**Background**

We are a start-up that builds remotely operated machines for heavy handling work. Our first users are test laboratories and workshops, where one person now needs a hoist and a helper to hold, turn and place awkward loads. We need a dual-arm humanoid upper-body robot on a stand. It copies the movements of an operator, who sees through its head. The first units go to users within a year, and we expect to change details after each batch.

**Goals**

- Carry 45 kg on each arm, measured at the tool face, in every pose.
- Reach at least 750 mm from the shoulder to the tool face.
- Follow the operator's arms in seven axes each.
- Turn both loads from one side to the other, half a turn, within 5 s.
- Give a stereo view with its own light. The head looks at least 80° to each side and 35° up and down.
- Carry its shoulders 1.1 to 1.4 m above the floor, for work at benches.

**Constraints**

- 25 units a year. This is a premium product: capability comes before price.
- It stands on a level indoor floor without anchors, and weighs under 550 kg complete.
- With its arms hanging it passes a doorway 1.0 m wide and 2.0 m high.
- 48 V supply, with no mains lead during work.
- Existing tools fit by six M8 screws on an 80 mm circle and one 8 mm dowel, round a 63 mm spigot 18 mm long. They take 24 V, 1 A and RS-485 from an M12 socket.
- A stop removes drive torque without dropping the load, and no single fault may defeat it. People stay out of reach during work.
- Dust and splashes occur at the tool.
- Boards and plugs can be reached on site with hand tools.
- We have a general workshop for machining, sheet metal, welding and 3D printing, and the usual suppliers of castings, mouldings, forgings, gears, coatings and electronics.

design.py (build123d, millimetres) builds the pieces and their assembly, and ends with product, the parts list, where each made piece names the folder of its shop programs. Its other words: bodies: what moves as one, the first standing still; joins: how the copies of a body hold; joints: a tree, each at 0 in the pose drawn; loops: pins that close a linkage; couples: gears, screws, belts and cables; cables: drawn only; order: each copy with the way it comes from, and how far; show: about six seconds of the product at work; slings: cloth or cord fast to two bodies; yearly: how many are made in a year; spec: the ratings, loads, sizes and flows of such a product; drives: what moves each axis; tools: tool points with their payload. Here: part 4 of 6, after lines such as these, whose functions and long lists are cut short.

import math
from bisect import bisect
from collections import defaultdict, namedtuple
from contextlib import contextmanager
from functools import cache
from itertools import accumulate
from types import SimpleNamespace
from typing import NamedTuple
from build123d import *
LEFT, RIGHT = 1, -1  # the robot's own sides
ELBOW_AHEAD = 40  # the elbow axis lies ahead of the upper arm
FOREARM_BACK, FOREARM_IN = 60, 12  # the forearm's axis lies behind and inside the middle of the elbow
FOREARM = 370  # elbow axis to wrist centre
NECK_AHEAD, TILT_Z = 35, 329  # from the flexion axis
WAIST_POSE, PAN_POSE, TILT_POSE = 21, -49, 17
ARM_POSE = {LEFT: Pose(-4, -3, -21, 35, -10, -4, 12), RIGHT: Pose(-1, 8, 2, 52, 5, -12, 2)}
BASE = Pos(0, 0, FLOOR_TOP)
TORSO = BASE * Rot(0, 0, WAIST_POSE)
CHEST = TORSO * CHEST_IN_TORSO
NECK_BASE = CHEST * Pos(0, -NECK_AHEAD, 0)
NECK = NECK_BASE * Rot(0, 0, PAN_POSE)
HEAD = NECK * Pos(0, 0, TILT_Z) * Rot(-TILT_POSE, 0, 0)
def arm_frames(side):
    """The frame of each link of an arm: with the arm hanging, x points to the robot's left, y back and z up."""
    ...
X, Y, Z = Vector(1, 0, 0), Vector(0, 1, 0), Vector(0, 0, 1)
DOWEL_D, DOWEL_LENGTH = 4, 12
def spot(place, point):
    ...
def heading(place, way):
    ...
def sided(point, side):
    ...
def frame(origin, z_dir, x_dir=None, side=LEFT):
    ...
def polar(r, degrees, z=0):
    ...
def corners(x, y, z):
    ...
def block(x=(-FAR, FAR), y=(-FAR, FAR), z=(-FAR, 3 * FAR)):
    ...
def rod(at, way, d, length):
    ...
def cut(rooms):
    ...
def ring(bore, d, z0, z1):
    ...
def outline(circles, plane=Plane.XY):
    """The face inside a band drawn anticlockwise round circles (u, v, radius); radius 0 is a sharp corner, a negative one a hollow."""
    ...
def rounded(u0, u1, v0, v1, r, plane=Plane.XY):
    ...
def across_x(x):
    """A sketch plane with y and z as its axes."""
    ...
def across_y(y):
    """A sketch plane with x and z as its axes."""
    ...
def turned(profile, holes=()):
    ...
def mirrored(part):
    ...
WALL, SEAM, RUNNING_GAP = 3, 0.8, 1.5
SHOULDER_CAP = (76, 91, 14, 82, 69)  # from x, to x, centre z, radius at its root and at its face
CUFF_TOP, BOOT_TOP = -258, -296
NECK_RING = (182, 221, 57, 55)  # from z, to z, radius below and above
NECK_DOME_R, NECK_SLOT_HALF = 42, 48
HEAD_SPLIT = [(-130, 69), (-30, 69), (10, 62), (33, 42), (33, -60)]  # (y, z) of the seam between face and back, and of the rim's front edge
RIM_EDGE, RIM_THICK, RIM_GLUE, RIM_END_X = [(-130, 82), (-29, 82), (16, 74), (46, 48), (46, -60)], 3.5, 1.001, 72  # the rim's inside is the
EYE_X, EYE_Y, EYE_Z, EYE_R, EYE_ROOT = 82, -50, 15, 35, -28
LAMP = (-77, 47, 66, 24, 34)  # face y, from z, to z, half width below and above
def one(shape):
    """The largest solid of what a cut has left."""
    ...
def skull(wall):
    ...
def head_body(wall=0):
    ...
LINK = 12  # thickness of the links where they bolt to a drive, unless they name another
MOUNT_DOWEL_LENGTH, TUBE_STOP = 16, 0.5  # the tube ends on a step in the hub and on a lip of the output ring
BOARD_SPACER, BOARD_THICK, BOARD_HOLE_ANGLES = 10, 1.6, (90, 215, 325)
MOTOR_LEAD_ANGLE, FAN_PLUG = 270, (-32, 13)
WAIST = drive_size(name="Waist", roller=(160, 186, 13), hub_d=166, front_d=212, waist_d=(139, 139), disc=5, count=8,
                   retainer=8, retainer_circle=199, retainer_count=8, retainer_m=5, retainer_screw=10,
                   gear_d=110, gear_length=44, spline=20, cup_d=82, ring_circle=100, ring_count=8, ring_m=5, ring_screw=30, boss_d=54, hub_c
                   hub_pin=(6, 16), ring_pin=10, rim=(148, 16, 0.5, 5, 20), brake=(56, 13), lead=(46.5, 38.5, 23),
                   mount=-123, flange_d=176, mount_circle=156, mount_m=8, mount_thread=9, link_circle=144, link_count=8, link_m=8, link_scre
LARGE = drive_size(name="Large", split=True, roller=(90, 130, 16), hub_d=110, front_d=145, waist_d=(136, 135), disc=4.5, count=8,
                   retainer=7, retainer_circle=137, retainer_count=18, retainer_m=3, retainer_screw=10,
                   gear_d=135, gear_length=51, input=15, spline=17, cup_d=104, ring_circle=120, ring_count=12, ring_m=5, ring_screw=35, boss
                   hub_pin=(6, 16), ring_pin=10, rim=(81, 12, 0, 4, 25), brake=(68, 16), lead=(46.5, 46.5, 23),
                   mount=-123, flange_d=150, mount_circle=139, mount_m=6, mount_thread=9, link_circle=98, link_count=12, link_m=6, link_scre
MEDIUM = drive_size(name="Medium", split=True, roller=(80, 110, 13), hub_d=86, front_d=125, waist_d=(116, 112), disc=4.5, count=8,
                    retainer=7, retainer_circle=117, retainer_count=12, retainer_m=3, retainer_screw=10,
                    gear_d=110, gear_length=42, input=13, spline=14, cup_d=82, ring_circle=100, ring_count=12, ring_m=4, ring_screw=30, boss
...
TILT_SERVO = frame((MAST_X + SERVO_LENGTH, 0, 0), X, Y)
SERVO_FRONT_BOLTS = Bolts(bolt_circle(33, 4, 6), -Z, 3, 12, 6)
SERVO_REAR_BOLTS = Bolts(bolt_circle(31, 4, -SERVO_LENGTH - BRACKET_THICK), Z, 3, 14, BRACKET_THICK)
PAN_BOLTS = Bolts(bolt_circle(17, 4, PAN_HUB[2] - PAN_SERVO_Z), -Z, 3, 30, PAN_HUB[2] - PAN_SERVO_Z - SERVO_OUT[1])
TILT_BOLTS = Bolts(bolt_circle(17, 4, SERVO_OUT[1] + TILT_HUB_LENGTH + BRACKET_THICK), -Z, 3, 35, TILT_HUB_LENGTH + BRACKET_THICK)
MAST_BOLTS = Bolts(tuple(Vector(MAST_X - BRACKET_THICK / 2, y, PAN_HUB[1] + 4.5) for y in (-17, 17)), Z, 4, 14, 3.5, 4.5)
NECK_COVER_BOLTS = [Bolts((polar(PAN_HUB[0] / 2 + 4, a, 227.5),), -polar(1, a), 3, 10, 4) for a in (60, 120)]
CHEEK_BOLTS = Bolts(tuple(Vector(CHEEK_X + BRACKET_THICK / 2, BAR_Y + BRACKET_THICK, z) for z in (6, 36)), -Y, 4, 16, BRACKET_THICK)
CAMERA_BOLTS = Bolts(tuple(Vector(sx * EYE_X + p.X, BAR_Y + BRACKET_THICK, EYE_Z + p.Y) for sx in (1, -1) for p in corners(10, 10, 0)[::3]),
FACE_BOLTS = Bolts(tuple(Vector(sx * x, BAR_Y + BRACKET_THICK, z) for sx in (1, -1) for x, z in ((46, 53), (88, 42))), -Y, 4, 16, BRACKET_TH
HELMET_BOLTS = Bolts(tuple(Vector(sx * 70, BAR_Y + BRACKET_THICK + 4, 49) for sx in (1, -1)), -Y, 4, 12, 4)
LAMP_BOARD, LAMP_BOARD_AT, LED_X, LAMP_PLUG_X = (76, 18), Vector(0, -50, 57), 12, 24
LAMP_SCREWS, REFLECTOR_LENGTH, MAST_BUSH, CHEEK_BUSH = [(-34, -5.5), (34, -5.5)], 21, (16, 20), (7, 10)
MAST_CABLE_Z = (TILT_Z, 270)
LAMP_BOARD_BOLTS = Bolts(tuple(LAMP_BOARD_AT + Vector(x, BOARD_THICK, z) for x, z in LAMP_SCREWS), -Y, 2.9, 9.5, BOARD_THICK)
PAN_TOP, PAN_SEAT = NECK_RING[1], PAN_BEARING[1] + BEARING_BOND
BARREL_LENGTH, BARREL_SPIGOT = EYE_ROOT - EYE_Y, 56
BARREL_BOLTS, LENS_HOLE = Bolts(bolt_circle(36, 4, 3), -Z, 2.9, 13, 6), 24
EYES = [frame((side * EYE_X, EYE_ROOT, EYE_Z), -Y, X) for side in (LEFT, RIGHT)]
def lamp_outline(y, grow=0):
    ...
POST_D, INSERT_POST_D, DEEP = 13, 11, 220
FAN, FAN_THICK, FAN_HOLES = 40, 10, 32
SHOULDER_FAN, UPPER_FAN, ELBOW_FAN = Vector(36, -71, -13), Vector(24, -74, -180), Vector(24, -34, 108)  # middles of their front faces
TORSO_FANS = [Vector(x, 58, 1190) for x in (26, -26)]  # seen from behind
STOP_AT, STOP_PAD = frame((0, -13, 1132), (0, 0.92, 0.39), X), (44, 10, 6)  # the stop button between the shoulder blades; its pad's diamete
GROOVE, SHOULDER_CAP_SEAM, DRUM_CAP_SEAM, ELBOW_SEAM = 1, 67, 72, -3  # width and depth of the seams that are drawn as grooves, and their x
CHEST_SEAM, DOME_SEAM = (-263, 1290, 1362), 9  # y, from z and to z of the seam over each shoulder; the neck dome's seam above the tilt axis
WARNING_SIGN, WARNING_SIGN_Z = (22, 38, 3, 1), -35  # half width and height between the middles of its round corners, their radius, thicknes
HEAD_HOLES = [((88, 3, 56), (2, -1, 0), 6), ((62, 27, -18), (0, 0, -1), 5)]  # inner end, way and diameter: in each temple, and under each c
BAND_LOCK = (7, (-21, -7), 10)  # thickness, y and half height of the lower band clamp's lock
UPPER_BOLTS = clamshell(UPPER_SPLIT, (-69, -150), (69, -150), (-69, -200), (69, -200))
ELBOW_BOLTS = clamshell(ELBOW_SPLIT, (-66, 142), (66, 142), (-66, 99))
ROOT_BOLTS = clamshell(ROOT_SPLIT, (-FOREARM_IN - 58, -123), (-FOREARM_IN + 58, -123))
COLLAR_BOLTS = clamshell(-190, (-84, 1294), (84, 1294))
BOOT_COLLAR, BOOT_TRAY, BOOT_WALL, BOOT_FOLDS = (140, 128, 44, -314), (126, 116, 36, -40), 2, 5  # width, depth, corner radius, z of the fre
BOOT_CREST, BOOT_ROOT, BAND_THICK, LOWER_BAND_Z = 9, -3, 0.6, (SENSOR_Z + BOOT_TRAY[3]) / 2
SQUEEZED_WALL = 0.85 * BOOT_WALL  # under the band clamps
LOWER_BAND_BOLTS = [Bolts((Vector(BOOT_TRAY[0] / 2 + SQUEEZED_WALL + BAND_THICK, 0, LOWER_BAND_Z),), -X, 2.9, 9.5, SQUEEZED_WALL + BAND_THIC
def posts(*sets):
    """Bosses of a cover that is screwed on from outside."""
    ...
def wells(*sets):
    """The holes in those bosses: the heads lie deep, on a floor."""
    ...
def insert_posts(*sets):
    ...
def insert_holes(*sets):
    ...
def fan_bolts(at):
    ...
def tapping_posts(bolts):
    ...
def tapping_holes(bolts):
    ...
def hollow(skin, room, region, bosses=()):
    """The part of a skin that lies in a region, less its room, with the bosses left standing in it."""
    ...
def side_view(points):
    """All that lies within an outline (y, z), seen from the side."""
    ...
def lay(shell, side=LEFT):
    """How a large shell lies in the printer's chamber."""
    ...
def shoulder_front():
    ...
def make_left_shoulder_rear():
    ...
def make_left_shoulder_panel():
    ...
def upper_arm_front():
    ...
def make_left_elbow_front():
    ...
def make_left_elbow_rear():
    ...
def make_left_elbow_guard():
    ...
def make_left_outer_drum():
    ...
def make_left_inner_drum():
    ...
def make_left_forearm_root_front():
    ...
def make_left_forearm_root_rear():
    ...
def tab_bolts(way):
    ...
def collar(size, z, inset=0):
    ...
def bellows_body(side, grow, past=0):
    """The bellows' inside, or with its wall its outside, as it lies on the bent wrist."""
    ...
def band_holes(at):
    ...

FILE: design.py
def make_bellows(side):
    with BuildPart() as bellows:
        add(bellows_body(side, BOOT_WALL))
        cut(bellows_body(side, 0, 2))
        cut(band_holes(arm_frames(side).forearm.inverse() * arm_frames(side).tool))
    return bellows.part


def make_band_clamp(size):
    with BuildPart() as band:
        extrude(collar(size, -4, -SQUEEZED_WALL - BAND_THICK), 8, Z)
        extrude(collar(size, -4, -SQUEEZED_WALL), 8, Z, mode=Mode.SUBTRACT)
        if size == BOOT_TRAY:
            thick, along, half = BAND_LOCK
            extrude(rounded(*along, -half, half, 2, across_x(-size[0] / 2 - BOOT_WALL - 0.1)), thick, -X)
            cut(band_holes(Pos(0, 0, -LOWER_BAND_Z)))
    return band.part


def make_fan():
    with BuildPart() as fan:
        extrude(rounded(-FAN / 2, FAN / 2, -FAN / 2, FAN / 2, 3, across_y(0)), FAN_THICK, Y)
        cut([rod((0, 0, 0), Y, FAN - 3, FAN_THICK)] + [rod((p.X, 0, p.Y), Y, 3.4, FAN_THICK) for p in corners(FAN_HOLES / 2, FAN_HOLES / 2, 0)])
        add([rod(Y, Y, 18, FAN_THICK - 1)] + [Rot(0, a, 0) * block((-FAN / 2 + 1, FAN / 2 - 1), (FAN_THICK - 2, FAN_THICK), (-1.5, 1.5)) for a in (0, 90)])
    return fan.part


def make_neck_cover():
    low, r = NECK_RING[1] + RUNNING_GAP, NECK_RING[3] - 0.3
    skin, room = (Solid.revolve(outline([(0, low - w, 0), (r - w, low - w, 0), (0, TILT_Z, NECK_DOME_R - w), (w - r, low - w, 0)], Plane.XZ).split(Plane.YZ).faces()[0], 360, Axis.Z) for w in (0, 2.5))
    bosses = [rod(b.mouths()[0] + b.way * 2, -b.way, 10, 30) for b in NECK_COVER_BOLTS]
    with BuildPart() as cover:
        add(skin.cut(room.cut(*bosses)))
        seam = TILT_Z + DOME_SEAM
        cut(turned(ring(2 * math.sqrt(NECK_DOME_R ** 2 - DOME_SEAM ** 2) - 1.6, 2 * r, seam, seam + GROOVE)))
        cut(wells(*NECK_COVER_BOLTS) + [rod(Z * low, Z, PAN_HUB[0] + 0.04, 20), rod((0, 0, TILT_Z), X, SERVO_OUT[0] + 3, 60)])
    return cover.part


def head_half(way):
    return side_view(HEAD_SPLIT + ([(-130, -60)] if way < 0 else [(200, -60), (200, 120), (-130, 120)]))


def over_neck(wider=0):
    return block((-NECK_SLOT_HALF - wider, NECK_SLOT_HALF + wider), (0, BAR_Y + BRACKET_THICK + 1), (15, NECK_DOME_R + 8))


def make_head_face():
    lamp = Solid.extrude(lamp_outline(LAMP[0], 2), Y * 20)
    eyes = [eye * room for eye in EYES for room in (rod(Z, -Z, BARREL_SPIGOT, 4), rod(Z, -Z, LENS_HOLE, 14), rod((0, 0, 0), Z, 2 * EYE_R + 0.6, 50), *tapping_holes(BARREL_BOLTS))]
    collars = [rod((sx * EYE_X, EYE_ROOT, EYE_Z), Y, 2 * EYE_R + 4, 12) for sx in (1, -1)]
    hub = Solid.extrude(rounded(-13.5, 80, -13.5, 13.5, 13.4, across_x(NECK_SLOT_HALF - 1)), X * 5)
    with BuildPart() as face:
        shell = hollow(head_body(), head_body(WALL), one(head_half(-1).fuse(*[rod(p, -Y, INSERT_POST_D + 1, 40) for p in FACE_BOLTS.mouths()])), insert_posts(FACE_BOLTS) + tapping_posts(LAMP_BOARD_BOLTS) + collars)
        add(one(one(shell.fuse(lamp).cut(*eyes)).cut(over_neck(), hub, Solid.extrude(lamp_outline(LAMP[0], 0.1), Y * (REFLECTOR_LENGTH + 4)))))
        cut(insert_holes(FACE_BOLTS) + tapping_holes(LAMP_BOARD_BOLTS) + [rod(sided(at, side), sided(way, side), d, 20) for at, way, d in HEAD_HOLES for side in (LEFT, RIGHT)])
    return face.part


def make_head_back():
    with BuildPart() as back:
        add(one(hollow(head_body(), head_body(WALL), head_half(1), posts(HELMET_BOLTS)).cut(over_neck(WALL + 1))))
        cut(wells(HELMET_BOLTS))
    return back.part


def make_head_rim():
    strip = one(side_view(HEAD_SPLIT + RIM_EDGE[::-1]).cut(block((-RIM_END_X, RIM_END_X), z=(-100, 0))))
    with BuildPart() as rim:
        add(one(one(skull(-RIM_THICK) & strip).cut(skull(0).scale(RIM_GLUE, about=(0, 40, 20)))))
    return rim.part


def make_right_shoulder_front():
    return mirrored(shoulder_front())


def make_right_shoulder_rear():
    return mirrored(make_left_shoulder_rear())


def make_right_shoulder_panel():
    return mirrored(make_left_shoulder_panel())


def make_right_upper_arm_front():
    return mirrored(upper_arm_front())


def make_right_elbow_front():
    return mirrored(make_left_elbow_front())


def make_right_elbow_rear():
    return mirrored(make_left_elbow_rear())


def make_right_elbow_guard():
    return mirrored(make_left_elbow_guard())


def make_right_outer_drum():
    return mirrored(make_left_outer_drum())


def make_right_inner_drum():
    return mirrored(make_left_inner_drum())


def make_right_forearm_root_front():
    return mirrored(make_left_forearm_root_front())


def make_right_forearm_root_rear():
    return mirrored(make_left_forearm_root_rear())


# ---------------------------------------------------------------- putting it together
PLACES, BODIES = defaultdict(list), defaultdict(list)
JOINS, JOINTS, COUPLES, LOOPS, SLINGS, DRIVES, CABLES, ORDER = ([] for _ in range(8))
OPEN_STEPS = [ORDER]


def numbers(vector):
    return [round(v, 5) for v in vector]


def place(piece, at, body):
    """Gives a new copy its place and its body, and returns its name."""
    PLACES[piece].append(at)
    BODIES[body].append(name := f"{piece}-{len(PLACES[piece])}")
    return name


def step(names, way=None, travel=60, then=None):
    moves = {"path": [numbers(way * travel), numbers(then)]} if then else {"from": numbers(way), "travel": travel} if way else {}
    OPEN_STEPS[-1].append({"put": names, **moves})


def put(piece, at, body, way=None, travel=60, join=None):
    step([name := place(piece, at, body)], way, travel)
    if join:
        JOINS.append([name, *join])
    return name


@contextmanager
def group(name, way=None, travel=100, then=None):
    """What is built aside first, and then goes in as one."""
    OPEN_STEPS.append([])
    yield
    steps = OPEN_STEPS.pop()
    ORDER.append({"group": name, "steps": steps})
    step(["@" + name], way, travel, then)


def fasten(bolts, at, body, piece=None):
    bolts = bolts.within(at)
    piece = piece or f"Screw M{bolts.m}x{bolts.length}"
    step([place(piece, frame(p, -bolts.way), body) for p in bolts.seats], -bolts.way, bolts.length + bolts.sunk + 2)


def fasten_from_aside(bolts, at, body):
    """Screws that are brought in sideways, along x, before they are driven."""
    for seat, p in zip(bolts.seats, bolts.within(at).seats):
        out = heading(at, -bolts.way)
        step([place(f"Screw M{bolts.m}x{bolts.length}", frame(p, out), body)], out, bolts.length + 2, heading(at, X * math.copysign(400, seat.X)))


def set_pins(pins, at, body):
    step([place(f"Hardened pin {pins.d}x{pins.length}", at * Pos(p - Z * pins.length / 2), body) for p in pins.middles], heading(at, Z), 80)


def set_dowels(dowels, at, body, holder, length=DOWEL_LENGTH):
    spots, way = dowels.within(at)
    step(names := [place(f"Dowel {DOWEL_D}x{length}", frame(p + way * DOWEL_LENGTH / 2, -way), body) for p in spots], -way, 20)
    JOINS.extend([name, holder, "press"] for name in names)


def under(bolts, piece, thick, at, body):
    """Washers or spacers on the faces that the screws go into or bear on."""
    bolts = bolts.within(at)
    step([place(piece, frame(p + bolts.way * thick, -bolts.way), body) for p in bolts.seats], -bolts.way, 20)


def hinge(name, on, moves, at, axis, limits=None, pose=0):
    JOINTS.append({"name": name, "type": "hinge", "on": on, "moves": moves, "at": numbers(at.position), "axis": numbers(heading(at, axis)), **({"range": [v - pose for v in limits]} if limits else {})})


def run(body, at, *points, side=LEFT):
    """A stretch of cable on one body: points as (place, direction) in a frame."""
    return [[body, numbers(spot(at, sided(p, side))), numbers(heading(at, sided(way, side).normalized()))] for p, way in points]


def cable(d, *runs, finish="black rubber"):
    CABLES.append({"d": d, "finish": finish, "through": [point for stretch in runs for point in stretch]})


def cover(piece, at, body, way, travel, inserts=(), fans=(), within=None, side=LEFT, button=None):
    """A printed cover, which first takes its threaded inserts, its fans and its stop button."""
    within = within or at
    if not inserts and not fans:
        return put(piece, at, body, way, travel)
    with group(f"{piece} {len(PLACES[piece]) + 1}", way, travel):
        shell = put(piece, at, body)
        for bolts in (b.on(side).within(within) for b in inserts):
            step(names := [place(f"Insert M{bolts.m}", frame(p, -bolts.way), body) for p in bolts.mouths()], -bolts.way, 10)
            JOINS.extend([name, shell, "press"] for name in names)
        for fan in fans:
            put("Fan", within * Pos(sided(fan, side)), body, heading(within, Y), 30)
            fasten(fan_bolts(fan).on(side), within, body, "Tapping screw 2.9x16")
        if button:
            put("Stop button", button, body, heading(button, Z), 30)
            put("Button nut", button * frame(-Z * STOP_PAD[2], -Z), body, heading(button, -Z), 20)
    return shell


def put_bearing(size, at, fixed, moving, way, housing=None):
    rings = [place(f"Bearing {size} outer", at, fixed), place(f"Bearing {size} inner", at, moving)]
    step(rings, way, 110)
    if housing:
        JOINS.append([rings[0], housing, "glue"])
    return rings[1]


def build_drive(joint, s, fixed, on, moving, moves, ratio, rating, gear=None, sense=1):
    """One rotary drive: fixed and moving are its frame on the two links; rating is (rated N m, peak N m, degrees a second)."""
    out, rotor_body, n, gear = heading(fixed, Z), f"{joint} rotor", s.name, gear or s.name
    size, ends, encoders = {25: 6805, 17: 6803}[s.ball[0]], s.electrics.capitalize(), Pos(0, 0, s.track_z)
    housing = put(f"{n} housing", fixed, on)
    front = put_bearing(size, fixed * Pos(0, 0, s.wall_back + 1.5), on, rotor_body, out, housing)
    stator = put(f"{n} stator", fixed, on, -out, 50, (housing, "glue"))
    set_dowels(s.mount_dowel, fixed, on, housing, MOUNT_DOWEL_LENGTH)
    with group(f"{joint} motor shaft", -out, 80):
        shaft = put(f"{n} rotor shaft", fixed, rotor_body)
        rotor = put(f"{n} rotor", fixed, rotor_body, -out, 60, (shaft, "glue"))
        step(brake := [place(f"{n} brake magnet", fixed, on), place(f"{n} brake disc", fixed, rotor_body)], -out, 40)
        put(f"{ends} wave washer", fixed * Pos(0, 0, s.brake_back), on, -out, 20)
        rear = put_bearing(size, fixed * Pos(0, 0, s.rear_ball), on, rotor_body, -out)
    with group(f"{joint} shield", -out, 50):
        shield = put(f"{n} end shield", fixed, on)
        put(f"{ends} lead bush", fixed * Pos(polar(s.lead[1], MOTOR_LEAD_ANGLE, s.mount)), on, out, 15, (shield, "glue"))
    fasten(s.brake_bolts, fixed, on)
    # The wave generator is pressed on alone, by a sleeve on its hub, with the shaft's bare rear end on an anvil. Spline and greased cup are then turned in over it by hand.
    generator = put(f"{gear} wave generator", fixed, rotor_body, out, 80, (shaft, "press"))
    put(f"{ends} tube seal", fixed * Pos(0, 0, s.shaft_front), rotor_body, out, 10, (generator, "press"))
    carrier = put(f"{ends} encoder carrier", fixed * Pos(0, 0, s.mount), rotor_body, -out, 20, (shaft, "press"))
    put(f"{ends} motor encoder", fixed * encoders, rotor_body, -out, 20, (carrier, "glue"))
    set_pins(s.ring_pins, fixed, on)
    step([place(f"{gear} circular spline", fixed, on), cup := place(f"{gear} flexspline", moving, moves)], out, 80)
    if s.split:
        put(f"{n} bell", fixed, on, out, 70)
    fasten(s.ring_bolts, fixed, on)
    if not s.split:
        put(f"{n} clamp disc", moving, moves, out, 40)
    set_pins(s.hub_pins, moving, moves)
    with group(f"{joint} hub", out, 140):
        hub = put(f"{n} hub", moving, moves)
        tube = put(f"{n} cable tube", moving, moves, -out, 40, (hub, "glue"))
        set_dowels(s.hub_dowel, moving, moves, hub)
        step([place(f"{n} roller bearing outer", fixed, on), place(f"{n} roller bearing inner", moving, moves)], -out, 140)
        if s.split:
            put(f"{n} clamp disc", moving, moves, -out, 140)
            fasten(s.rim_bolts, moving, moves)
    fasten(s.hub_bolts, moving, moves)
    if not s.split:
        fasten(s.rim_bolts, moving, moves)
    with group(f"{joint} retainer", out, 30):
        retainer = put(f"{n} retainer", fixed, on)
        put(f"{n} lip seal", fixed, on, out, 20, (retainer, "press"))
    fasten(s.retainer_bolts, fixed, on)
    steady = put_bearing(f"{s.steady[0]}x{s.steady[1]}", fixed * Pos(0, 0, s.steady_back), rotor_body, moves, -out, carrier)
    put(f"{ends} output encoder", moving * encoders, moves, -out, 20, (tube, "glue"))
    under(s.board_bolts, "Spacer 3x10", s.board_bolts.grip, fixed, on)
    board = put("Elbow drive board" if gear == "Elbow" else f"{ends} drive board", fixed * Pos(0, 0, s.board_z) * Rot(180, 0, 0), on, -out, 20)
    on_board = fixed * Pos(0, 0, s.board_z - BOARD_THICK) * Rot(180, 0, 0)
    put(f"{ends} motor plug", on_board * Pos(0, s.motor_pad_r), on, -out, 20, (board, "solder"))
    put(f"{ends} drive cap", on_board, on, -out, 30)
    fasten(s.board_bolts, fixed, on)
    JOINS.extend([[name, shaft, "press"] for name in (front, rear, brake[1])] + [[steady, tube, "press"]])
    hinge(rotor_body, on, rotor_body, fixed, Z * sense)
    COUPLES.append({"follows": rotor_body, "drive": joint, "ratio": -ratio, "between": [generator, cup], "unit": True})
    DRIVES.append({"joint": joint, "by": [stator, rotor], "rated": rating[0], "peak": rating[1], "speed": rating[2], "brake": True})
    lay_motor_leads(s, on, fixed)


def lay_motor_leads(s, body, at):
    """Through the shield's bush and past the board's edge, to the plugs on its open side."""
    gap, top, (x, y) = (s.board_d + s.pilot_d) / 4, s.board_z - BOARD_THICK, s.brake_plug
    start, bush, high = Vector(0, -s.lead[0], s.stator_back), Vector(0, -min(gap, s.lead[1] + s.lead[2] / 2 - 3), s.mount), s.motor_plug[2] - s.lead_d
    edge, way, beside = Vector(0, -gap, top), (0, (-bush.Y - gap) / 2, -5), X * 3
    cable(s.lead_d, run(body, at, (start, bush - start), (bush, way), (edge, -Z), (edge - Z * (high - gap + s.motor_pad_r), -Z), ((0, -s.motor_pad_r, top - high), Y)), finish="red rubber")
    brake, thermistor = (Vector(0, -s.brake[0] / 2, s.brake_back), (0, -1, -0.4)), (start, bush - start)
    for side, (source, leaves), finish in ((LEFT, brake, "blue rubber"), (RIGHT, thermistor, "white rubber")):
        cable(1.5, run(body, at, (source + beside, leaves), (bush + beside, way), (edge + beside + Y * 0.3, -Z),
                       (((x + 3) / 2, -(gap + y) / 2 - 1, top - 13), (x - 3, gap - y, 0)), ((x, -y, top - 6), Z), side=side), finish=finish)


def build_base():
    home, mount = BASE, BASE * WAIST_MOUNT
    put("Floor plate", home, "base")
    with group("pedestal", Z):
        foot = put("Pedestal foot", home, "base")
        column = put("Column", home, "base", Z, 30, (foot, "weld"))  # MIG fillets
        for side in (LEFT, RIGHT):
            gusset = put("Gusset", home * frame((side * COLUMN / 2, GUSSET_Y + side * GUSSET_THICK / 2, FOOT_TOP), -Y * side, X * side), "base", X * side, 130, (column, "weld"))
            JOINS.append([gusset, foot, "weld"])
        put("Top plate", home, "base", Z, 30, (column, "weld"))
    under(FOOT_BOLTS, "Wide washer M12", FOOT_WASHER[2], home, "base")
    fasten(FOOT_BOLTS, home, "base")
    step([place("Cable gland", home * frame(h.at, Y), "base") for h in GLAND_HOLES], Y, 20)
    put("Column hatch", home, "base", Y, 20)
    fasten(HATCH_BOLTS, home, "base")
    with group("power pack", Y, 400):
        foot = put("Bracket foot", home, "base")
        put("Battery bracket", home, "base", Z, 30, (foot, "weld"))
        put("Disconnect unit", home, "base", Y, 30)
        fasten(DISCONNECT_BOLTS, home, "base")
        step([place(piece, home * frame((x, DISCONNECT[2], PANEL_Z), Y), "base") for piece, x in PANEL_X.items()], Y, 30)
        put("Battery", home, "base", Y, 30)
        fasten(BATTERY_BOLTS, home, "base")
        put("Battery handle", home, "base", Y, 30)
        fasten(HANDLE_BOLTS, home, "base")
    under(BRACKET_BOLTS, "Washer M8", 1.6, home, "base")
    fasten(BRACKET_BOLTS, home, "base")
    for gland, (x, z) in OUTLETS.items():
        step([place(LEAD_PLUGS[gland], home * frame((x, DISCONNECT[1] - SOCKET_REACH, z), -Y), "base")], -Y, LEAD_PLUG[2] + 5, X * 400)
    put("Battery plug", home * frame((0, BATTERY[2] + SOCKET_REACH, BATTERY_SOCKET_Z), Y), "base", Y, 15)
    with group("waist", Z, 60):
        put("Waist flange", home, "base")
        with group("waist drive", Z, 60):
            build_drive("waist", WAIST, mount, "base", TORSO * WAIST_MOUNT, "torso", WAIST_RATIO, WAIST_RATING)
        fasten(mount_bolts(WAIST), mount, "base")
        put("Waist band", home, "base", Z, 130)
        fasten(BAND_BOLTS, home, "base")
    fasten_from_aside(FLANGE_BOLTS, home, "base")
    hinge("waist", "base", "torso", mount, Z, (-90, 90), WAIST_POSE)

def build_torso():
    body = "torso"
    with group("spine", Z, 40):
        put("Spine foot", TORSO, body)
        cover("Waist sleeve", TORSO, body, Z, 300, [SLEEVE_BOLTS])
        fasten(SLEEVE_BOLTS, TORSO, body)
        for side, hand in HANDS.items():
            mount, out = CHEST * frame(*FLEXION_MOUNT, side), arm_frames(side).shoulder * frame(*FLEXION_OUT, side)
            with group(f"{hand} spine side", Z, 280):
                plate = put("Spine side", TORSO * Pos(side * SPINE_X, 0, 0), body)
                for dowels, at in ((FOOT_DOWELS, TORSO), (BEAM_DOWELS, CHEST)):
                    set_dowels(dowels._replace(spots=tuple(p for p in dowels.spots if p.X * side > 0)), at, body, plate)
                with group(f"{hand} flexion drive", heading(mount, Z), 50):
                    build_drive(f"{hand} flexion", LARGE, mount, body, out, f"{hand} shoulder", SHOULDER_RATIO, SHOULDER_RATING, sense=-side)
                fasten(mount_bolts(LARGE), mount, body)
        fasten(SPINE_BOLTS, TORSO, body)
    fasten(WAIST.link_bolts, TORSO * WAIST_MOUNT, body)
    web, tray = TORSO * WEB, TORSO * TRAY
    put("Spine web", web, body, heading(web, Z), 30)
    fasten(WEB_BOLTS, web, body)
    put("Shoulder beam", CHEST, body, heading(CHEST, Z), 30)
    fasten(BEAM_BOLTS, CHEST, body)
    put("Inertial sensor", CHEST, body, heading(CHEST, Z), 30)
    fasten(GYRO_BOLTS, CHEST, body)
    front, back = heading(TORSO, -Y), heading(TORSO, Y)
    with group("neck post", heading(CHEST, Z), 30):
        post = put("Neck post", NECK_BASE, body)
        step(servo := [place("Servo case", NECK_BASE * Pos(0, 0, PAN_SERVO_Z), body), place("Servo output", NECK * Pos(0, 0, PAN_SERVO_Z), "neck")], heading(CHEST, -Z), 120)
        fasten(SERVO_FRONT_BOLTS, NECK_BASE * Pos(0, 0, PAN_SERVO_Z), body)
        put("Status light", NECK_BASE * Pos(0, 0, STATUS_LIGHT_Z), body, heading(CHEST, Z), 40, (post, "glue"))
    DRIVES.append({"joint": "neck pan", "by": servo, **NECK_RATING})
    fasten(POST_BOLTS, NECK_BASE, body)
    cover("Abdomen panel", TORSO * lay("abdomen").inverse(), body, front, 150, [ABDOMEN_BOLTS.within(WEB)], within=TORSO)
    fasten(ABDOMEN_BOLTS, web, body)
    chest = cover("Chest shell", TORSO * lay("chest").inverse(), body, front, 150, [CHEST_BOLTS.within(WEB), COLLAR_BOLTS], within=TORSO)
    fasten(CHEST_BOLTS, web, body)
    put("Chest badge", TORSO, body, front, 20, (chest, "glue"))
    with group("electronics", heading(tray, Z), 60):
        plate = put("Electronics tray", tray, body)
        put("Tray cable bush", tray * Pos(0, TRAY_CABLE_HOLE.at.Y), body, heading(tray, Z), 20, (plate, "glue"))
        for name, unit in (("Controller", CONTROLLER), ("Video computer", VIDEO_COMPUTER), ("Network switch", SWITCH)):
            put(name, tray, body, heading(tray, Z), 20)
            fasten(unit_bolts(unit), tray, body)
        put("Converter", tray, body, heading(tray, -Z), 20)
        fasten(CONVERTER_BOLTS, tray, body)
        under(POWER_BOARD_BOLTS, "Spacer 3x10", POWER_BOARD_BOLTS.grip, tray, body)
        put("Power board", tray * frame((0, POWER_BOARD_AT, -BOARD_SPACER), -Z, -X), body, heading(tray, -Z), 20)
        fasten(POWER_BOARD_BOLTS, tray, body)
        under(FUSE_BOARD_BOLTS, "Spacer 3x10", FUSE_BOARD_BOLTS.grip, tray, body)
        put("Fuse board", tray * frame(FUSE_BOARD_AT, -Z, -X), body, heading(tray, -Z), 20)
        fasten(FUSE_BOARD_BOLTS, tray, body)
    fasten(TRAY_BOLTS, tray, body)
    put("Lower back cover", TORSO, body, back, 180)
    fasten(LOWER_BACK_BOLTS, tray, body)
    cover("Upper back cover", TORSO * lay("upper back").inverse(), body, back, 280, fans=TORSO_FANS, within=TORSO * HALF_TURN, button=TORSO * STOP_AT)
    fasten(UPPER_BACK_BOLTS, tray, body)
    fasten(COLLAR_BOLTS, TORSO, body)
    for side, hand in HANDS.items():
        put(f"{hand.capitalize()} side panel", TORSO * lay("side panel", side).inverse(), body, heading(TORSO, X * side), 140)
        fasten(PANEL_BOLTS.on(side), TORSO, body)
    return post


def build_head(post):
    up, left, ahead = heading(NECK, Z), heading(NECK, X), heading(HEAD, -Y)
    put("Neck ring", NECK_BASE, "torso", up, 50, (post, "glue"))
    # The bearing is pressed on the hub at the bench, by a sleeve on its inner ring, with the middle of the hub's top on an anvil beside the mast.
    # Its outer ring then slides into the post with retaining compound, which cures after the hub is screwed to the servo.
    with group("neck mast", up, 30):
        hub = put("Pan hub", NECK, "neck")
        mast = put("Neck mast", NECK, "neck", up, 20)
        for z in MAST_CABLE_Z:
            put("Mast cable bush", NECK * frame((MAST_X, 0, z), -X), "neck", left, 20, (mast, "glue"))
        fasten(MAST_BOLTS, NECK, "neck")
        bearing = put_bearing(6806, NECK_BASE * Pos(0, 0, PAN_TOP - PAN_BEARING[2]), "torso", "neck", -up, post)
    JOINS.append([bearing, hub, "press"])
    fasten(PAN_BOLTS, NECK * Pos(0, 0, PAN_SERVO_Z), "neck")
    case, output = NECK * Pos(0, 0, TILT_Z) * TILT_SERVO, HEAD * TILT_SERVO
    step(servo := [place("Servo case", case, "neck"), place("Servo output", output, "head")], left, 20)
    fasten(SERVO_REAR_BOLTS, case, "neck")
    put("Neck cover", NECK, "neck", up, 160)
    for bolts in NECK_COVER_BOLTS:
        fasten(bolts, NECK, "neck")
    put("Tilt hub", output, "head", left, 30)
    cheek = put("Head cheek", HEAD, "head", left, 20)
    put("Cheek cable bush", HEAD * frame(X * CHEEK_X, X), "head", left, 20, (cheek, "glue"))
    fasten(TILT_BOLTS, output, "head")
    put("Camera bar", HEAD, "head", -ahead, 40)
    fasten(CHEEK_BOLTS, HEAD, "head")
    step([place("Camera", HEAD * Pos(side * EYE_X, BAR_Y, EYE_Z), "head") for side in HANDS], ahead, 40)
    fasten(CAMERA_BOLTS, HEAD, "head")
    with group("face", ahead, 120):
        face = cover("Head face", HEAD, "head", None, 0, [FACE_BOLTS])
        put("Lamp board", HEAD * frame(LAMP_BOARD_AT + Y * BOARD_THICK, -Y, X), "head", -ahead, 60)
        fasten(LAMP_BOARD_BOLTS, HEAD, "head", "Tapping screw 2.9x9.5")
        put("Lamp reflector", HEAD, "head", ahead, 30, (face, "glue"))
        put("Lamp window", HEAD, "head", ahead, 30, (face, "glue"))
        for eye in EYES:
            put("Camera barrel", HEAD * eye, "head", ahead, 30)
            fasten(BARREL_BOLTS, HEAD * eye, "head", "Tapping screw 2.9x13")
    fasten(FACE_BOLTS, HEAD, "head")
    with group("helmet", -ahead, 170):
        back = put("Head back", HEAD, "head")
        put("Head rim", HEAD, "head", heading(HEAD, -Y), 120, (back, "glue"))
    fasten(HELMET_BOLTS, HEAD, "head")
    hinge("neck pan", "torso", "neck", NECK_BASE * Pos(0, 0, PAN_TOP), Z, (-90, 90), PAN_POSE)
    hinge("head tilt", "neck", "head", HEAD, -X, (-45, 45), TILT_POSE)
    DRIVES.append({"joint": "head tilt", "by": servo, **NECK_RATING})


def rod_ends(f, k):
    """The lower and the upper ball of the push rod on side k of a forearm."""
    low = spot(f.forearm.inverse() * f.tool, (k * LOWER_BALL[0], LOWER_BALL[1], 0))
    return low, Vector(k * UPPER_BALL[0], UPPER_BALL[1], low.Z + math.sqrt(ROD_LENGTH ** 2 - (k * UPPER_BALL[0] - low.X) ** 2 - (UPPER_BALL[1] - low.Y) ** 2))


def wrist_side(hand, k):
    return f"{hand} wrist {'a' if k > 0 else 'b'}"


def build_wrist_screw(hand, f, k, block_name):
    """Ball screw, motor, brake and encoder of side k, in the block. Returns the nut."""
    name, forearm, up, z = wrist_side(hand, k), f"{hand} forearm", heading(f.forearm, Z), rod_ends(f, k)[1].Z
    screw_body, nut_body, axis = f"{name} screw", f"{name} nut", f.forearm * SCREW_AXES[k]
    step([screw := place("Ball screw", axis, screw_body), nut := place("Ball nut", axis * Pos(0, 0, z), nut_body)], -up, 80)
    stator = put("Wrist stator", axis, forearm, up, 40, (block_name, "glue"))
    rotor = put("Wrist rotor", axis, screw_body, up, 45)
    step([magnet := place("Wrist brake magnet", axis, forearm), place("Wrist brake disc", axis, screw_body)], up, 20)
    fasten(WRIST_BRAKE_BOLTS, axis, forearm)
    with group(f"{name} encoder", up, 10):
        cap = put("Encoder cap", axis, screw_body)
        put("Wrist encoder", axis * Pos(0, 0, WRIST_ENCODER_Z), screw_body, up, 10, (cap, "glue"))
    fasten(END_BOLT, axis, screw_body)
    put("Wrist read head", f.forearm * Pos(k * SCREW_X, 0, BLOCK_Z[1]), forearm, up, 10, (magnet, "glue"))
    hinge(screw_body, forearm, screw_body, axis * Pos(0, 0, BLOCK_Z[0]), Z)
    JOINTS.append({"name": nut_body, "type": "slide", "on": forearm, "moves": nut_body, "at": numbers(spot(axis, Z * z)), "axis": numbers(up), "range": [round(end - z, 2) for end in CARRIER_TRAVEL]})
    COUPLES.append({"follows": screw_body, "drive": nut_body, "ratio": -360 / SCREW_LEAD, "between": [screw, nut], "unit": True})
    joints = [f"{hand} wrist", f"{hand} deviation"][::k]
    DRIVES.append({"joint": joints[0], "with": joints[1], "by": [stator, rotor], **WRIST_RATING})
    return nut


def build_wrist_slide(hand, f, k, nut):
    """Rail, runner and carrier of side k, on the rail plate."""
    forearm, nut_body, front, track, z = f"{hand} forearm", f"{wrist_side(hand, k)} nut", heading(f.forearm, -Y), f.forearm * Pos(k * RAIL_X, 0, 0), rod_ends(f, k)[1].Z
    step([place("Guide rail", track, forearm), place("Guide runner", track * Pos(0, 0, z), nut_body)], front, 40)
    fasten(RAIL_BOLTS, track, forearm)
    put(f"{HANDS[k].capitalize()} nut carrier", f.forearm * Pos(0, 0, z), nut_body, front, 40, (nut, "glue"))
    fasten(RUNNER_BOLTS, track * Pos(0, 0, z), nut_body)


def build_wrist_rod(hand, f, k):
    """The lower stop and the push rod of side k, and its motor's leads. Returns the place of the lower ball."""
    name, forearm, (low, high) = wrist_side(hand, k), f"{hand} forearm", rod_ends(f, k)
    screw_body, nut_body, rod_body, axis = f"{name} screw", f"{name} nut", f"{name} rod", f.forearm * SCREW_AXES[k]
    under(STOP_BOLT, "Stop washer", STOP_BOLT.grip, axis, screw_body)
    fasten(STOP_BOLT, axis, screw_body)
    along = (high - low).normalized()
    at = f.forearm * frame(low, along, X - along * along.X)
    balls = {nut_body: f.forearm * Pos(high) * Rot(0, 0, 90 - 90 * k), f"{hand} tool": f.tool * Pos(k * LOWER_BALL[0], LOWER_BALL[1]) * Rot(0, 0, 90 - 90 * k)}
    with group(f"{name} rod", heading(f.forearm, X * k), 20):
        link = put("Push rod", at, rod_body)
        for (body, ball_at), height in zip(balls.items(), (ROD_LENGTH, 0)):
            step([race := place("Joint race", at * Pos(0, 0, height), rod_body), place("Joint ball", ball_at, body)], heading(at, X), 20)
            JOINS.append([race, link, "press"])
    fasten(BALL_BOLT, balls[nut_body], nut_body)
    JOINTS.append({"name": rod_body, "type": "ball", "on": nut_body, "moves": rod_body, "at": numbers(spot(f.forearm, high)), "axis": numbers(heading(f.forearm, along)), "range": [-12, 12]})
    LOOPS.append({"type": "ball", "between": [rod_body, f"{hand} tool"], "at": numbers(spot(f.forearm, low)), "axis": numbers(heading(f.forearm, along))})
    over, face, wall = BLOCK_Z[1] + 2.2, WRIST_BOARD_AT.Y - BOARD_THICK, -WRIST_MOTOR[2] / 2
    for d, start, way, (x, z), high, finish in ((2, (SCREW_X - 3, wall, WRIST_MOTOR_Z[1]), Z - Y, WRIST_MOTOR_PLUG, SMALL.motor_plug[2] - 2, "red rubber"),
                                                (1.5, (SCREW_X + 2, wall, WRIST_BRAKE_Z[1] - 4), Z - Y, WRIST_BRAKE_PLUG, 12, "blue rubber"), (2, (SCREW_X + 3, -19, over), -Y, ENCODER_PLUG, 8, "green rubber")):
        cable(d, run(forearm, f.forearm, (start, way), (((start[0] + x) / 2, face, over), -Y), ((x, face - high, over - high), -Z), ((x, face - high + 2, z), (0, 0.4, -1)), side=k), finish=finish)
    return balls[f"{hand} tool"]


def build_forearm(hand, f):
    forearm, cross, tool, up = f"{hand} forearm", f"{hand} cross", f"{hand} tool", heading(f.forearm, Z)
    halves = (f.forearm, f.forearm * HALF_TURN)
    housing = put("Wrist block", f.forearm, forearm)
    for k in HANDS:
        put_bearing("30/8", f.forearm * Pos(k * SCREW_X, 0, BLOCK_Z[0]), forearm, f"{wrist_side(hand, k)} screw", -up)
    put("Bearing keeper", f.forearm, forearm, -up, 10)
    fasten(KEEPER_BOLTS, f.forearm, forearm)
    nuts = {k: build_wrist_screw(hand, f, k, housing) for k in HANDS}
    with group(f"{hand} wrist slides", -up, 160):
        put("Rail plate", f.forearm, forearm)
        for k, nut in nuts.items():
            build_wrist_slide(hand, f, k, nut)
    fasten(RAIL_PLATE_BOLTS, f.forearm, forearm)
    balls = [build_wrist_rod(hand, f, k) for k in HANDS]
    under(WRIST_BOARD_BOLTS, "Spacer 3x6", WRIST_BOARD_BOLTS.grip, f.forearm, forearm)
    board = put("Wrist board", f.forearm * frame(WRIST_BOARD_AT, -Y, X), forearm, heading(f.forearm, -Y), 20)
    fasten(WRIST_BOARD_BOLTS, f.forearm, forearm)
    for k in HANDS:
        put("Small motor plug", f.forearm * frame((k * WRIST_MOTOR_PLUG[0], WRIST_BOARD_AT.Y - BOARD_THICK, WRIST_MOTOR_PLUG[1]), -Y, X), forearm, heading(f.forearm, -Y), 20, (board, "solder"))
    with group(f"{hand} wrist cross", heading(f.tool, -Z), 40):
        yoke = put("Tool yoke", f.tool, tool)
        set_dowels(YOKE_DOWELS, f.tool, tool, yoke)
        put("Force sensor", f.tool, tool, heading(f.tool, -Z), 20)
        fasten(SENSOR_BOLTS, f.tool, tool)
        for k in (1, -1):
            put("Needle bearing", f.tool * frame(Y * k * CROSS_HALF, Y * k), tool, heading(f.tool, Y * k), 25, (yoke, "press"))
        spider = put("Wrist cross", f.cross, cross, heading(f.tool, Z), 40)
        put("Cross cable bush", f.cross * Pos(0, 0, -CROSS_HIGH / 2), cross, heading(f.cross, Z), 25, (spider, "glue"))
        for k in (1, -1):
            put("Thrust washer", f.tool * frame(Y * k * CROSS_HALF, -Y * k), tool, heading(f.tool, Z), 30)
            put("Hardened pin 8x20", f.cross * frame(Y * k * (CROSS_HALF + NEEDLE[1] - 20), Y * k), cross, heading(f.cross, Y * k), 35, (spider, "press"))
    for at in balls:
        fasten(BALL_BOLT, at, tool)
    for k, half in zip((1, -1), halves):
        put("Thrust washer", half * frame((EAR_X, 0, -FOREARM), -X), forearm, heading(half, X), 20)
        ear = put("Wrist ear", half, forearm, heading(half, X), 20)
        put("Needle bearing", half * frame((EAR_X, 0, -FOREARM), X), forearm, heading(half, X), 20, (ear, "press"))
        put("Hardened pin 8x24", f.cross * frame(X * k * (EAR_X + NEEDLE[1] - 24), X * k), cross, heading(half, X), 35, (spider, "press"))
    for half in halves:
        put("Side member", half, forearm, heading(half, X), 20)
        fasten(BLOCK_BOLTS, half, forearm)
        fasten(EAR_BOLTS, half, forearm)


def links_of(hand):
    return (f"{hand} {link}" for link in ("shoulder", "upper arm", "elbow link", "forearm root", "forearm", "cross", "tool"))


def mount_drive(joint, s, fixed, on, moving, moves, ratio, rating, thick=LINK, **more):
    with group(f"{joint} drive", heading(fixed, Z), 50):
        build_drive(joint, s, fixed, on, moving, moves, ratio, rating, **more)
    fasten(mount_bolts(s, thick), fixed, on)


def close(side, piece, at, body, way, bolts=(), **more):
    """A cover of an arm, with the screws that hold it."""
    cover(piece, at, body, heading(at, sided(way, side).normalized()), 130, side=side, **more)
    for screws in bolts:
        fasten(screws.on(side), at, body)


def build_lower_arm(side, hand):
    """From the upper arm's link to the tool, on the bench."""
    f, own, (_, upper, elbow, root, forearm, _, tool) = arm_frames(side), hand.capitalize(), links_of(hand)
    roll, bend, twist = (at * frame(*out, side) for at, out in ((f.elbow, ROLL_OUT), (f.root, ELBOW_OUT), (f.forearm, TWIST_OUT)))
    put("Upper arm link", f.upper, upper)
    mount_drive(f"{hand} roll", MEDIUM, f.upper * frame(*ROLL_MOUNT, side), upper, roll, elbow, ROLL_RATIO, ROLL_RATING, UPPER_SHELF, sense=-1)
    link = put(f"{own} elbow link", f.elbow, elbow, heading(f.elbow, -Z), 30)
    put("Link cable bush", f.elbow * frame(ELBOW_CABLE + X * ELBOW_LEG_X, -X, side=side), elbow, heading(f.elbow, X * side), 20, (link, "glue"))
    fasten(MEDIUM.link_bolts, roll, elbow)
    mount_drive(f"{hand} elbow", LARGE, f.elbow * frame(*ELBOW_MOUNT, side), elbow, bend, root, ELBOW_RATIO, ELBOW_RATING, ELBOW_LEG, gear="Elbow", sense=side)
    with group(f"{hand} forearm root", heading(bend, Z), 30):
        put(f"{own} forearm link", f.root, root)
        mount_drive(f"{hand} twist", SMALL, f.root * frame(*TWIST_MOUNT, side), root, twist, forearm, TWIST_RATIO, TWIST_RATING, sense=-1)
    fasten(hub_screws(LARGE, ROOT_LEG), bend, root)
    close(side, f"{own} elbow front", f.elbow, elbow, -Y, inserts=[ELBOW_BOLTS], fans=[ELBOW_FAN])
    close(side, f"{own} elbow rear", f.elbow, elbow, Y, [ELBOW_REAR_BOLTS, ELBOW_BOLTS])
    close(side, f"{own} forearm root front", f.root, root, (0, -3, -1), inserts=[ROOT_BOLTS])
    close(side, f"{own} forearm root rear", f.root, root, Y, [ROOT_REAR_BOLTS, ROOT_BOLTS])
    close(side, f"{own} outer drum", f.elbow, elbow, X, [OUTER_DRUM_BOLTS])
    close(side, f"{own} inner drum", f.root, root, -X, [INNER_DRUM_BOLTS])
    close(side, f"{own} elbow guard", f.elbow, elbow, X, [GUARD_BOLTS])

    down, off, halves = heading(f.forearm, -Z), heading(f.tool, -Z), (f.forearm, f.forearm * HALF_TURN)
    put("Forearm plate", f.forearm, forearm, down, 20)
    fasten(SMALL.link_bolts, twist, forearm)
    with group(f"{hand} forearm frame", heading(f.forearm, Y), 130):
        build_forearm(hand, f)
    for half in halves:
        fasten(TOP_PLATE_BOLTS, half, forearm)
    for piece, way in (("Forearm front", -1), ("Forearm rear", 1)):
        close(side, piece, f.forearm, forearm, Y * way, inserts=tab_bolts(way))
    for half in halves:
        fasten(TAB_BOLTS, half, forearm)
    cuff = put("Wrist cuff", f.forearm, forearm, down, 200)
    fasten(CUFF_BOLTS, f.forearm, forearm)
    bellows = put(f"{own} bellows", f.forearm, forearm, down, 150, (cuff, "press"))  # its collar is pushed over the cuff and held by the band clamp
    put("Upper band clamp", f.forearm * Pos(0, 0, (BOOT_TOP + BOOT_COLLAR[3]) / 2), forearm, down, 150, (bellows, "clamp"))
    tray = put("Boot tray", f.tool, tool, off, 40)
    fasten(BOOT_TRAY_BOLTS, f.tool, tool)
    with group(f"{hand} tool plate", off, 40):
        plate = put("Tool plate", f.tool, tool)
        put("Tool socket", f.tool * Pos(0, 0, BOSS_Z), tool, off, 25, (plate, "glue"))
        set_dowels(PLATE_DOWELS, f.tool, tool, plate)
        put("Splash plate", f.tool, tool, -off, 20)
        fasten(SPLASH_BOLTS, f.tool, tool)
    fasten(PLATE_BOLTS, f.tool, tool)
    put("Lower band clamp", f.tool * Pos(0, 0, LOWER_BAND_Z) * Rot(0, 90 - 90 * side, 0), tool, off, 60)
    for bolts in LOWER_BAND_BOLTS:
        fasten(bolts, f.tool, tool, "Tapping screw 2.9x9.5")
    JOINS.append([bellows, tray, "press"])  # held by the lower band and its two screws
    SLINGS.append([bellows, forearm, tool])
    if side == RIGHT:
        put("Tool block", f.tool * Rot(0, 0, TOOL_BLOCK_TURN), tool, off, 30)
        fasten_from_aside(TOOL_BLOCK_BOLTS, f.tool * Rot(0, 0, TOOL_BLOCK_TURN), tool)

def build_arm(side, hand):
    f, q, own, (shoulder, upper, elbow, root, forearm, cross, tool) = arm_frames(side), ARM_POSE[side], hand.capitalize(), links_of(hand)
    flexion, abduction, outward = f.shoulder * frame(*FLEXION_OUT, side), f.upper * frame(*ABDUCTION_OUT, side), heading(f.shoulder, X * side)
    spacer = put("Shoulder ring", flexion, shoulder, outward, 30)
    fasten(RING_BOLTS, flexion, shoulder)
    set_dowels(RING_DOWEL, flexion, shoulder, spacer)
    put("Shoulder collar", f.shoulder * frame(*FLEXION_OUT[:2], -Z, side), shoulder, outward, 40, (spacer, "glue"))
    yoke = put(f"{own} shoulder yoke", f.shoulder, shoulder, outward, 30)
    put("Link cable bush", f.shoulder * frame(YOKE_CABLE + Y * YOKE_Y, Y, side=side), shoulder, heading(f.shoulder, -Y), 20, (yoke, "glue"))
    fasten(YOKE_BOLTS, flexion, shoulder)
    mount_drive(f"{hand} abduction", LARGE, f.shoulder * frame(*ABDUCTION_MOUNT, side), shoulder, abduction, upper, SHOULDER_RATIO, SHOULDER_RATING, sense=-side)
    close(side, f"{own} shoulder front", f.shoulder, shoulder, -Y, inserts=[HOOD_BOLTS])
    close(side, f"{own} shoulder rear", f.shoulder, shoulder, Y, [HOOD_BOLTS])
    close(side, f"{own} shoulder panel", f.shoulder, shoulder, X, [SHOULDER_PANEL_BOLTS], fans=[SHOULDER_FAN])
    put("Warning sign", f.shoulder * frame((SHOULDER_CAP[1], 0, WARNING_SIGN_Z), X, Y * side, side), shoulder, outward, 20, (f"{own} shoulder panel-1", "glue"))
    with group(f"{hand} arm", heading(f.upper, Y), 10, heading(f.upper, sided((300, 0, -200), side))):
        build_lower_arm(side, hand)
    fasten(hub_screws(LARGE, UPPER_LEG), abduction, upper)
    close(side, f"{own} upper arm front", f.upper, upper, -Y, inserts=[UPPER_BOLTS], fans=[UPPER_FAN])
    close(side, "Upper arm rear", f.upper, upper, Y, [HUMP_BOLTS, UPPER_BOLTS])

    hinge(f"{hand} flexion", "torso", shoulder, flexion, -Z * side, (-50, 170), q.flexion)
    hinge(f"{hand} abduction", shoulder, upper, f.upper, -Y * side, (-10, 120), q.abduction)
    hinge(f"{hand} roll", upper, elbow, f.upper * Pos(0, 0, ROLL_Z), Z, (-80, 80), q.roll)
    hinge(f"{hand} elbow", elbow, root, f.elbow, -X, (0, 130), q.elbow)
    hinge(f"{hand} twist", root, forearm, f.forearm * Pos(0, 0, TWIST_Z), Z, (-90, 90), q.twist)
    # Each wrist axis has its whole range with the other at zero; moved together they stay within the ellipse through those ends
    hinge(f"{hand} wrist", forearm, cross, f.cross, -X, (-45, 45), q.wrist)
    hinge(f"{hand} deviation", cross, tool, f.cross, Y, (-30, 30), q.deviation)


def through_drive(s, d, on, fixed, moves, moving):
    """The trunk from a drive's board round into its cable tube, and out at the hub."""
    bend, low = 3 * d + 0.5, s.cap_end + 2.5 + d / 2
    start = s.tube[0] / 2 - d / 2 - 1.2
    return (run(on, fixed, ((s.board_d / 2 - 18, 0, low), -X), ((bend - start, 0, low), -X), ((-start, 0, low + bend), Z), ((0, 0, s.mount + 40), Z)) + run(moves, moving, ((0, 0, -20), Z)))


def lay_arm_cables(side, hand):
    f = arm_frames(side)
    shoulder, upper, elbow, root, forearm, cross, tool = links_of(hand)
    flexion, abduction, roll, bend, twist = (at * frame(*mount, side) for at, mount in ((CHEST, FLEXION_MOUNT), (f.shoulder, ABDUCTION_MOUNT), (f.upper, ROLL_MOUNT), (f.elbow, ELBOW_MOUNT), (f.root, TWIST_MOUNT)))
    plug = LARGE.plug_z - 1
    cable(7, run("torso", TORSO * TRAY, ((ARM_PLUG_X, POWER_BOARD_AT + POWER_BOARD[1] / 2, -16), Y), ((ARM_PLUG_X, 256, -17), Y), ((28, 330, -42), Y), side=side), run("torso", flexion, ((-60, 0, plug), X), ((-39, 0, plug), X)))
    cable(7, through_drive(LARGE, 7, "torso", flexion, shoulder, f.shoulder * frame(*FLEXION_OUT, side)),
          run(shoulder, f.shoulder, ((-101, 4, 3), X), ((-76, -10.5, -17.5), (0.25, -0.72, -0.65)), ((YOKE_CABLE.X - 0.6, YOKE_Y + 7, YOKE_CABLE.Z + 0.2), -Y), side=side),
          run(shoulder, abduction, ((-60, 0, LARGE.cap_end - 10), X), ((-37, 0, LARGE.plug_z + 2.5), Z)))
    cable(7, through_drive(LARGE, 7, shoulder, abduction, upper, f.upper * frame(*ABDUCTION_OUT, side)),
          run(upper, f.upper, ((0, ABDUCTION_Y + 1, 0), Y), ((0, ABDUCTION_Y + 25, -24), -Z), ((0, ABDUCTION_Y + 25, -121), -Z), ((0, ABDUCTION_Y + 1, -145), -Y), ((0, 39, -147), -Y)))
    cable(6, through_drive(MEDIUM, 6, upper, roll, elbow, f.elbow * frame(*ROLL_OUT, side)),
          run(elbow, f.elbow, ((0, ELBOW_AHEAD, ELBOW_SHELF_Z - 1), -Z), (ELBOW_CABLE + X * 20, X), (ELBOW_CABLE + X * (ELBOW_LEG_X - 20), X), side=side),
          run(elbow, bend, ((-96, 0, LARGE.mount - 8), -Z), ((-77, 0, LARGE.mount - 26), X), ((-39, 0, LARGE.plug_z - 3), X)))
    cable(4.5, through_drive(LARGE, 4.5, elbow, bend, root, f.root * frame(*ELBOW_OUT, side)),
          run(root, f.root * frame(*ELBOW_OUT, side), ((0, 0, 6), Z), ((-15, 0, ROOT_LEG + 3), -X), ((-56, 0, ROOT_LEG + 3), -X)),
          run(root, f.root, ((-78, 42, -70), (0.6, 0.45, -0.7)), ((-58, 56, -91), (1, 0.25, -0.45)), ((-41, FOREARM_BACK, -95), X), side=side))
    cable(4.5, through_drive(SMALL, 4.5, root, twist, forearm, f.forearm * frame(*TWIST_OUT, side)),
          run(forearm, f.forearm, ((0, 0, -195), -Z), ((0, -14, -209), -Y), ((0, -33, -209), -Y), ((0, -47, -223), -Z)))
    for x, d, end in ((2, 4, BOSS_Z + SOCKET_LENGTH), (-2.3, 3, SENSOR_Z + 8)):
        cable(d, run(forearm, f.forearm, ((math.copysign(TOOL_PLUG[0], x), -45.5, TOOL_PLUG[1]), -Z), ((x, -22, -305), (0, 0.7, -0.7)), ((x, 0, -344), -Z)), run(cross, f.cross, ((x, 0, 0), -Z)), run(tool, f.tool, ((x, 0, -30), -Z), ((x, 0, end), -Z)))

    cable(3, run(shoulder, f.shoulder, (SHOULDER_FAN + Vector(-FAN / 2, 6, 0), -X), side=side),
          run(shoulder, abduction, ((FAN_PLUG[0] + 10, FAN_PLUG[1], LARGE.cap_end - 4), -X), ((*FAN_PLUG, LARGE.cap_end + 6), Z), ((*FAN_PLUG, LARGE.plug_z), Z)))
    cable(3, run(upper, f.upper, (UPPER_FAN + Vector(0, 6, FAN / 2), Z), ((34, -52, -137), (0.6, 1, 0)), ((48.5, -4, -133), Y), side=side),
          run(upper, roll, ((FAN_PLUG[0], FAN_PLUG[1] - 10 * side, MEDIUM.cap_end - 1.8), Y * side), ((*FAN_PLUG, MEDIUM.plug_z), Z)))
    cable(3, run(elbow, f.elbow, (ELBOW_FAN + Vector(FAN / 2, 6, 6), X), ((64, -8, 114), (0.5, 1, 0)), ((ELBOW_LEG_X, 10, 111), (0.4, 1, -0.5)), ((ELBOW_LEG_X + 2.2, 17, 96), -Z), ((ELBOW_LEG_X + 2, 17, 83), -Z), side=side),
          run(elbow, bend, ((FAN_PLUG[0] - 9, FAN_PLUG[1], LARGE.plug_z - 9), X), ((*FAN_PLUG, LARGE.plug_z), Z)))
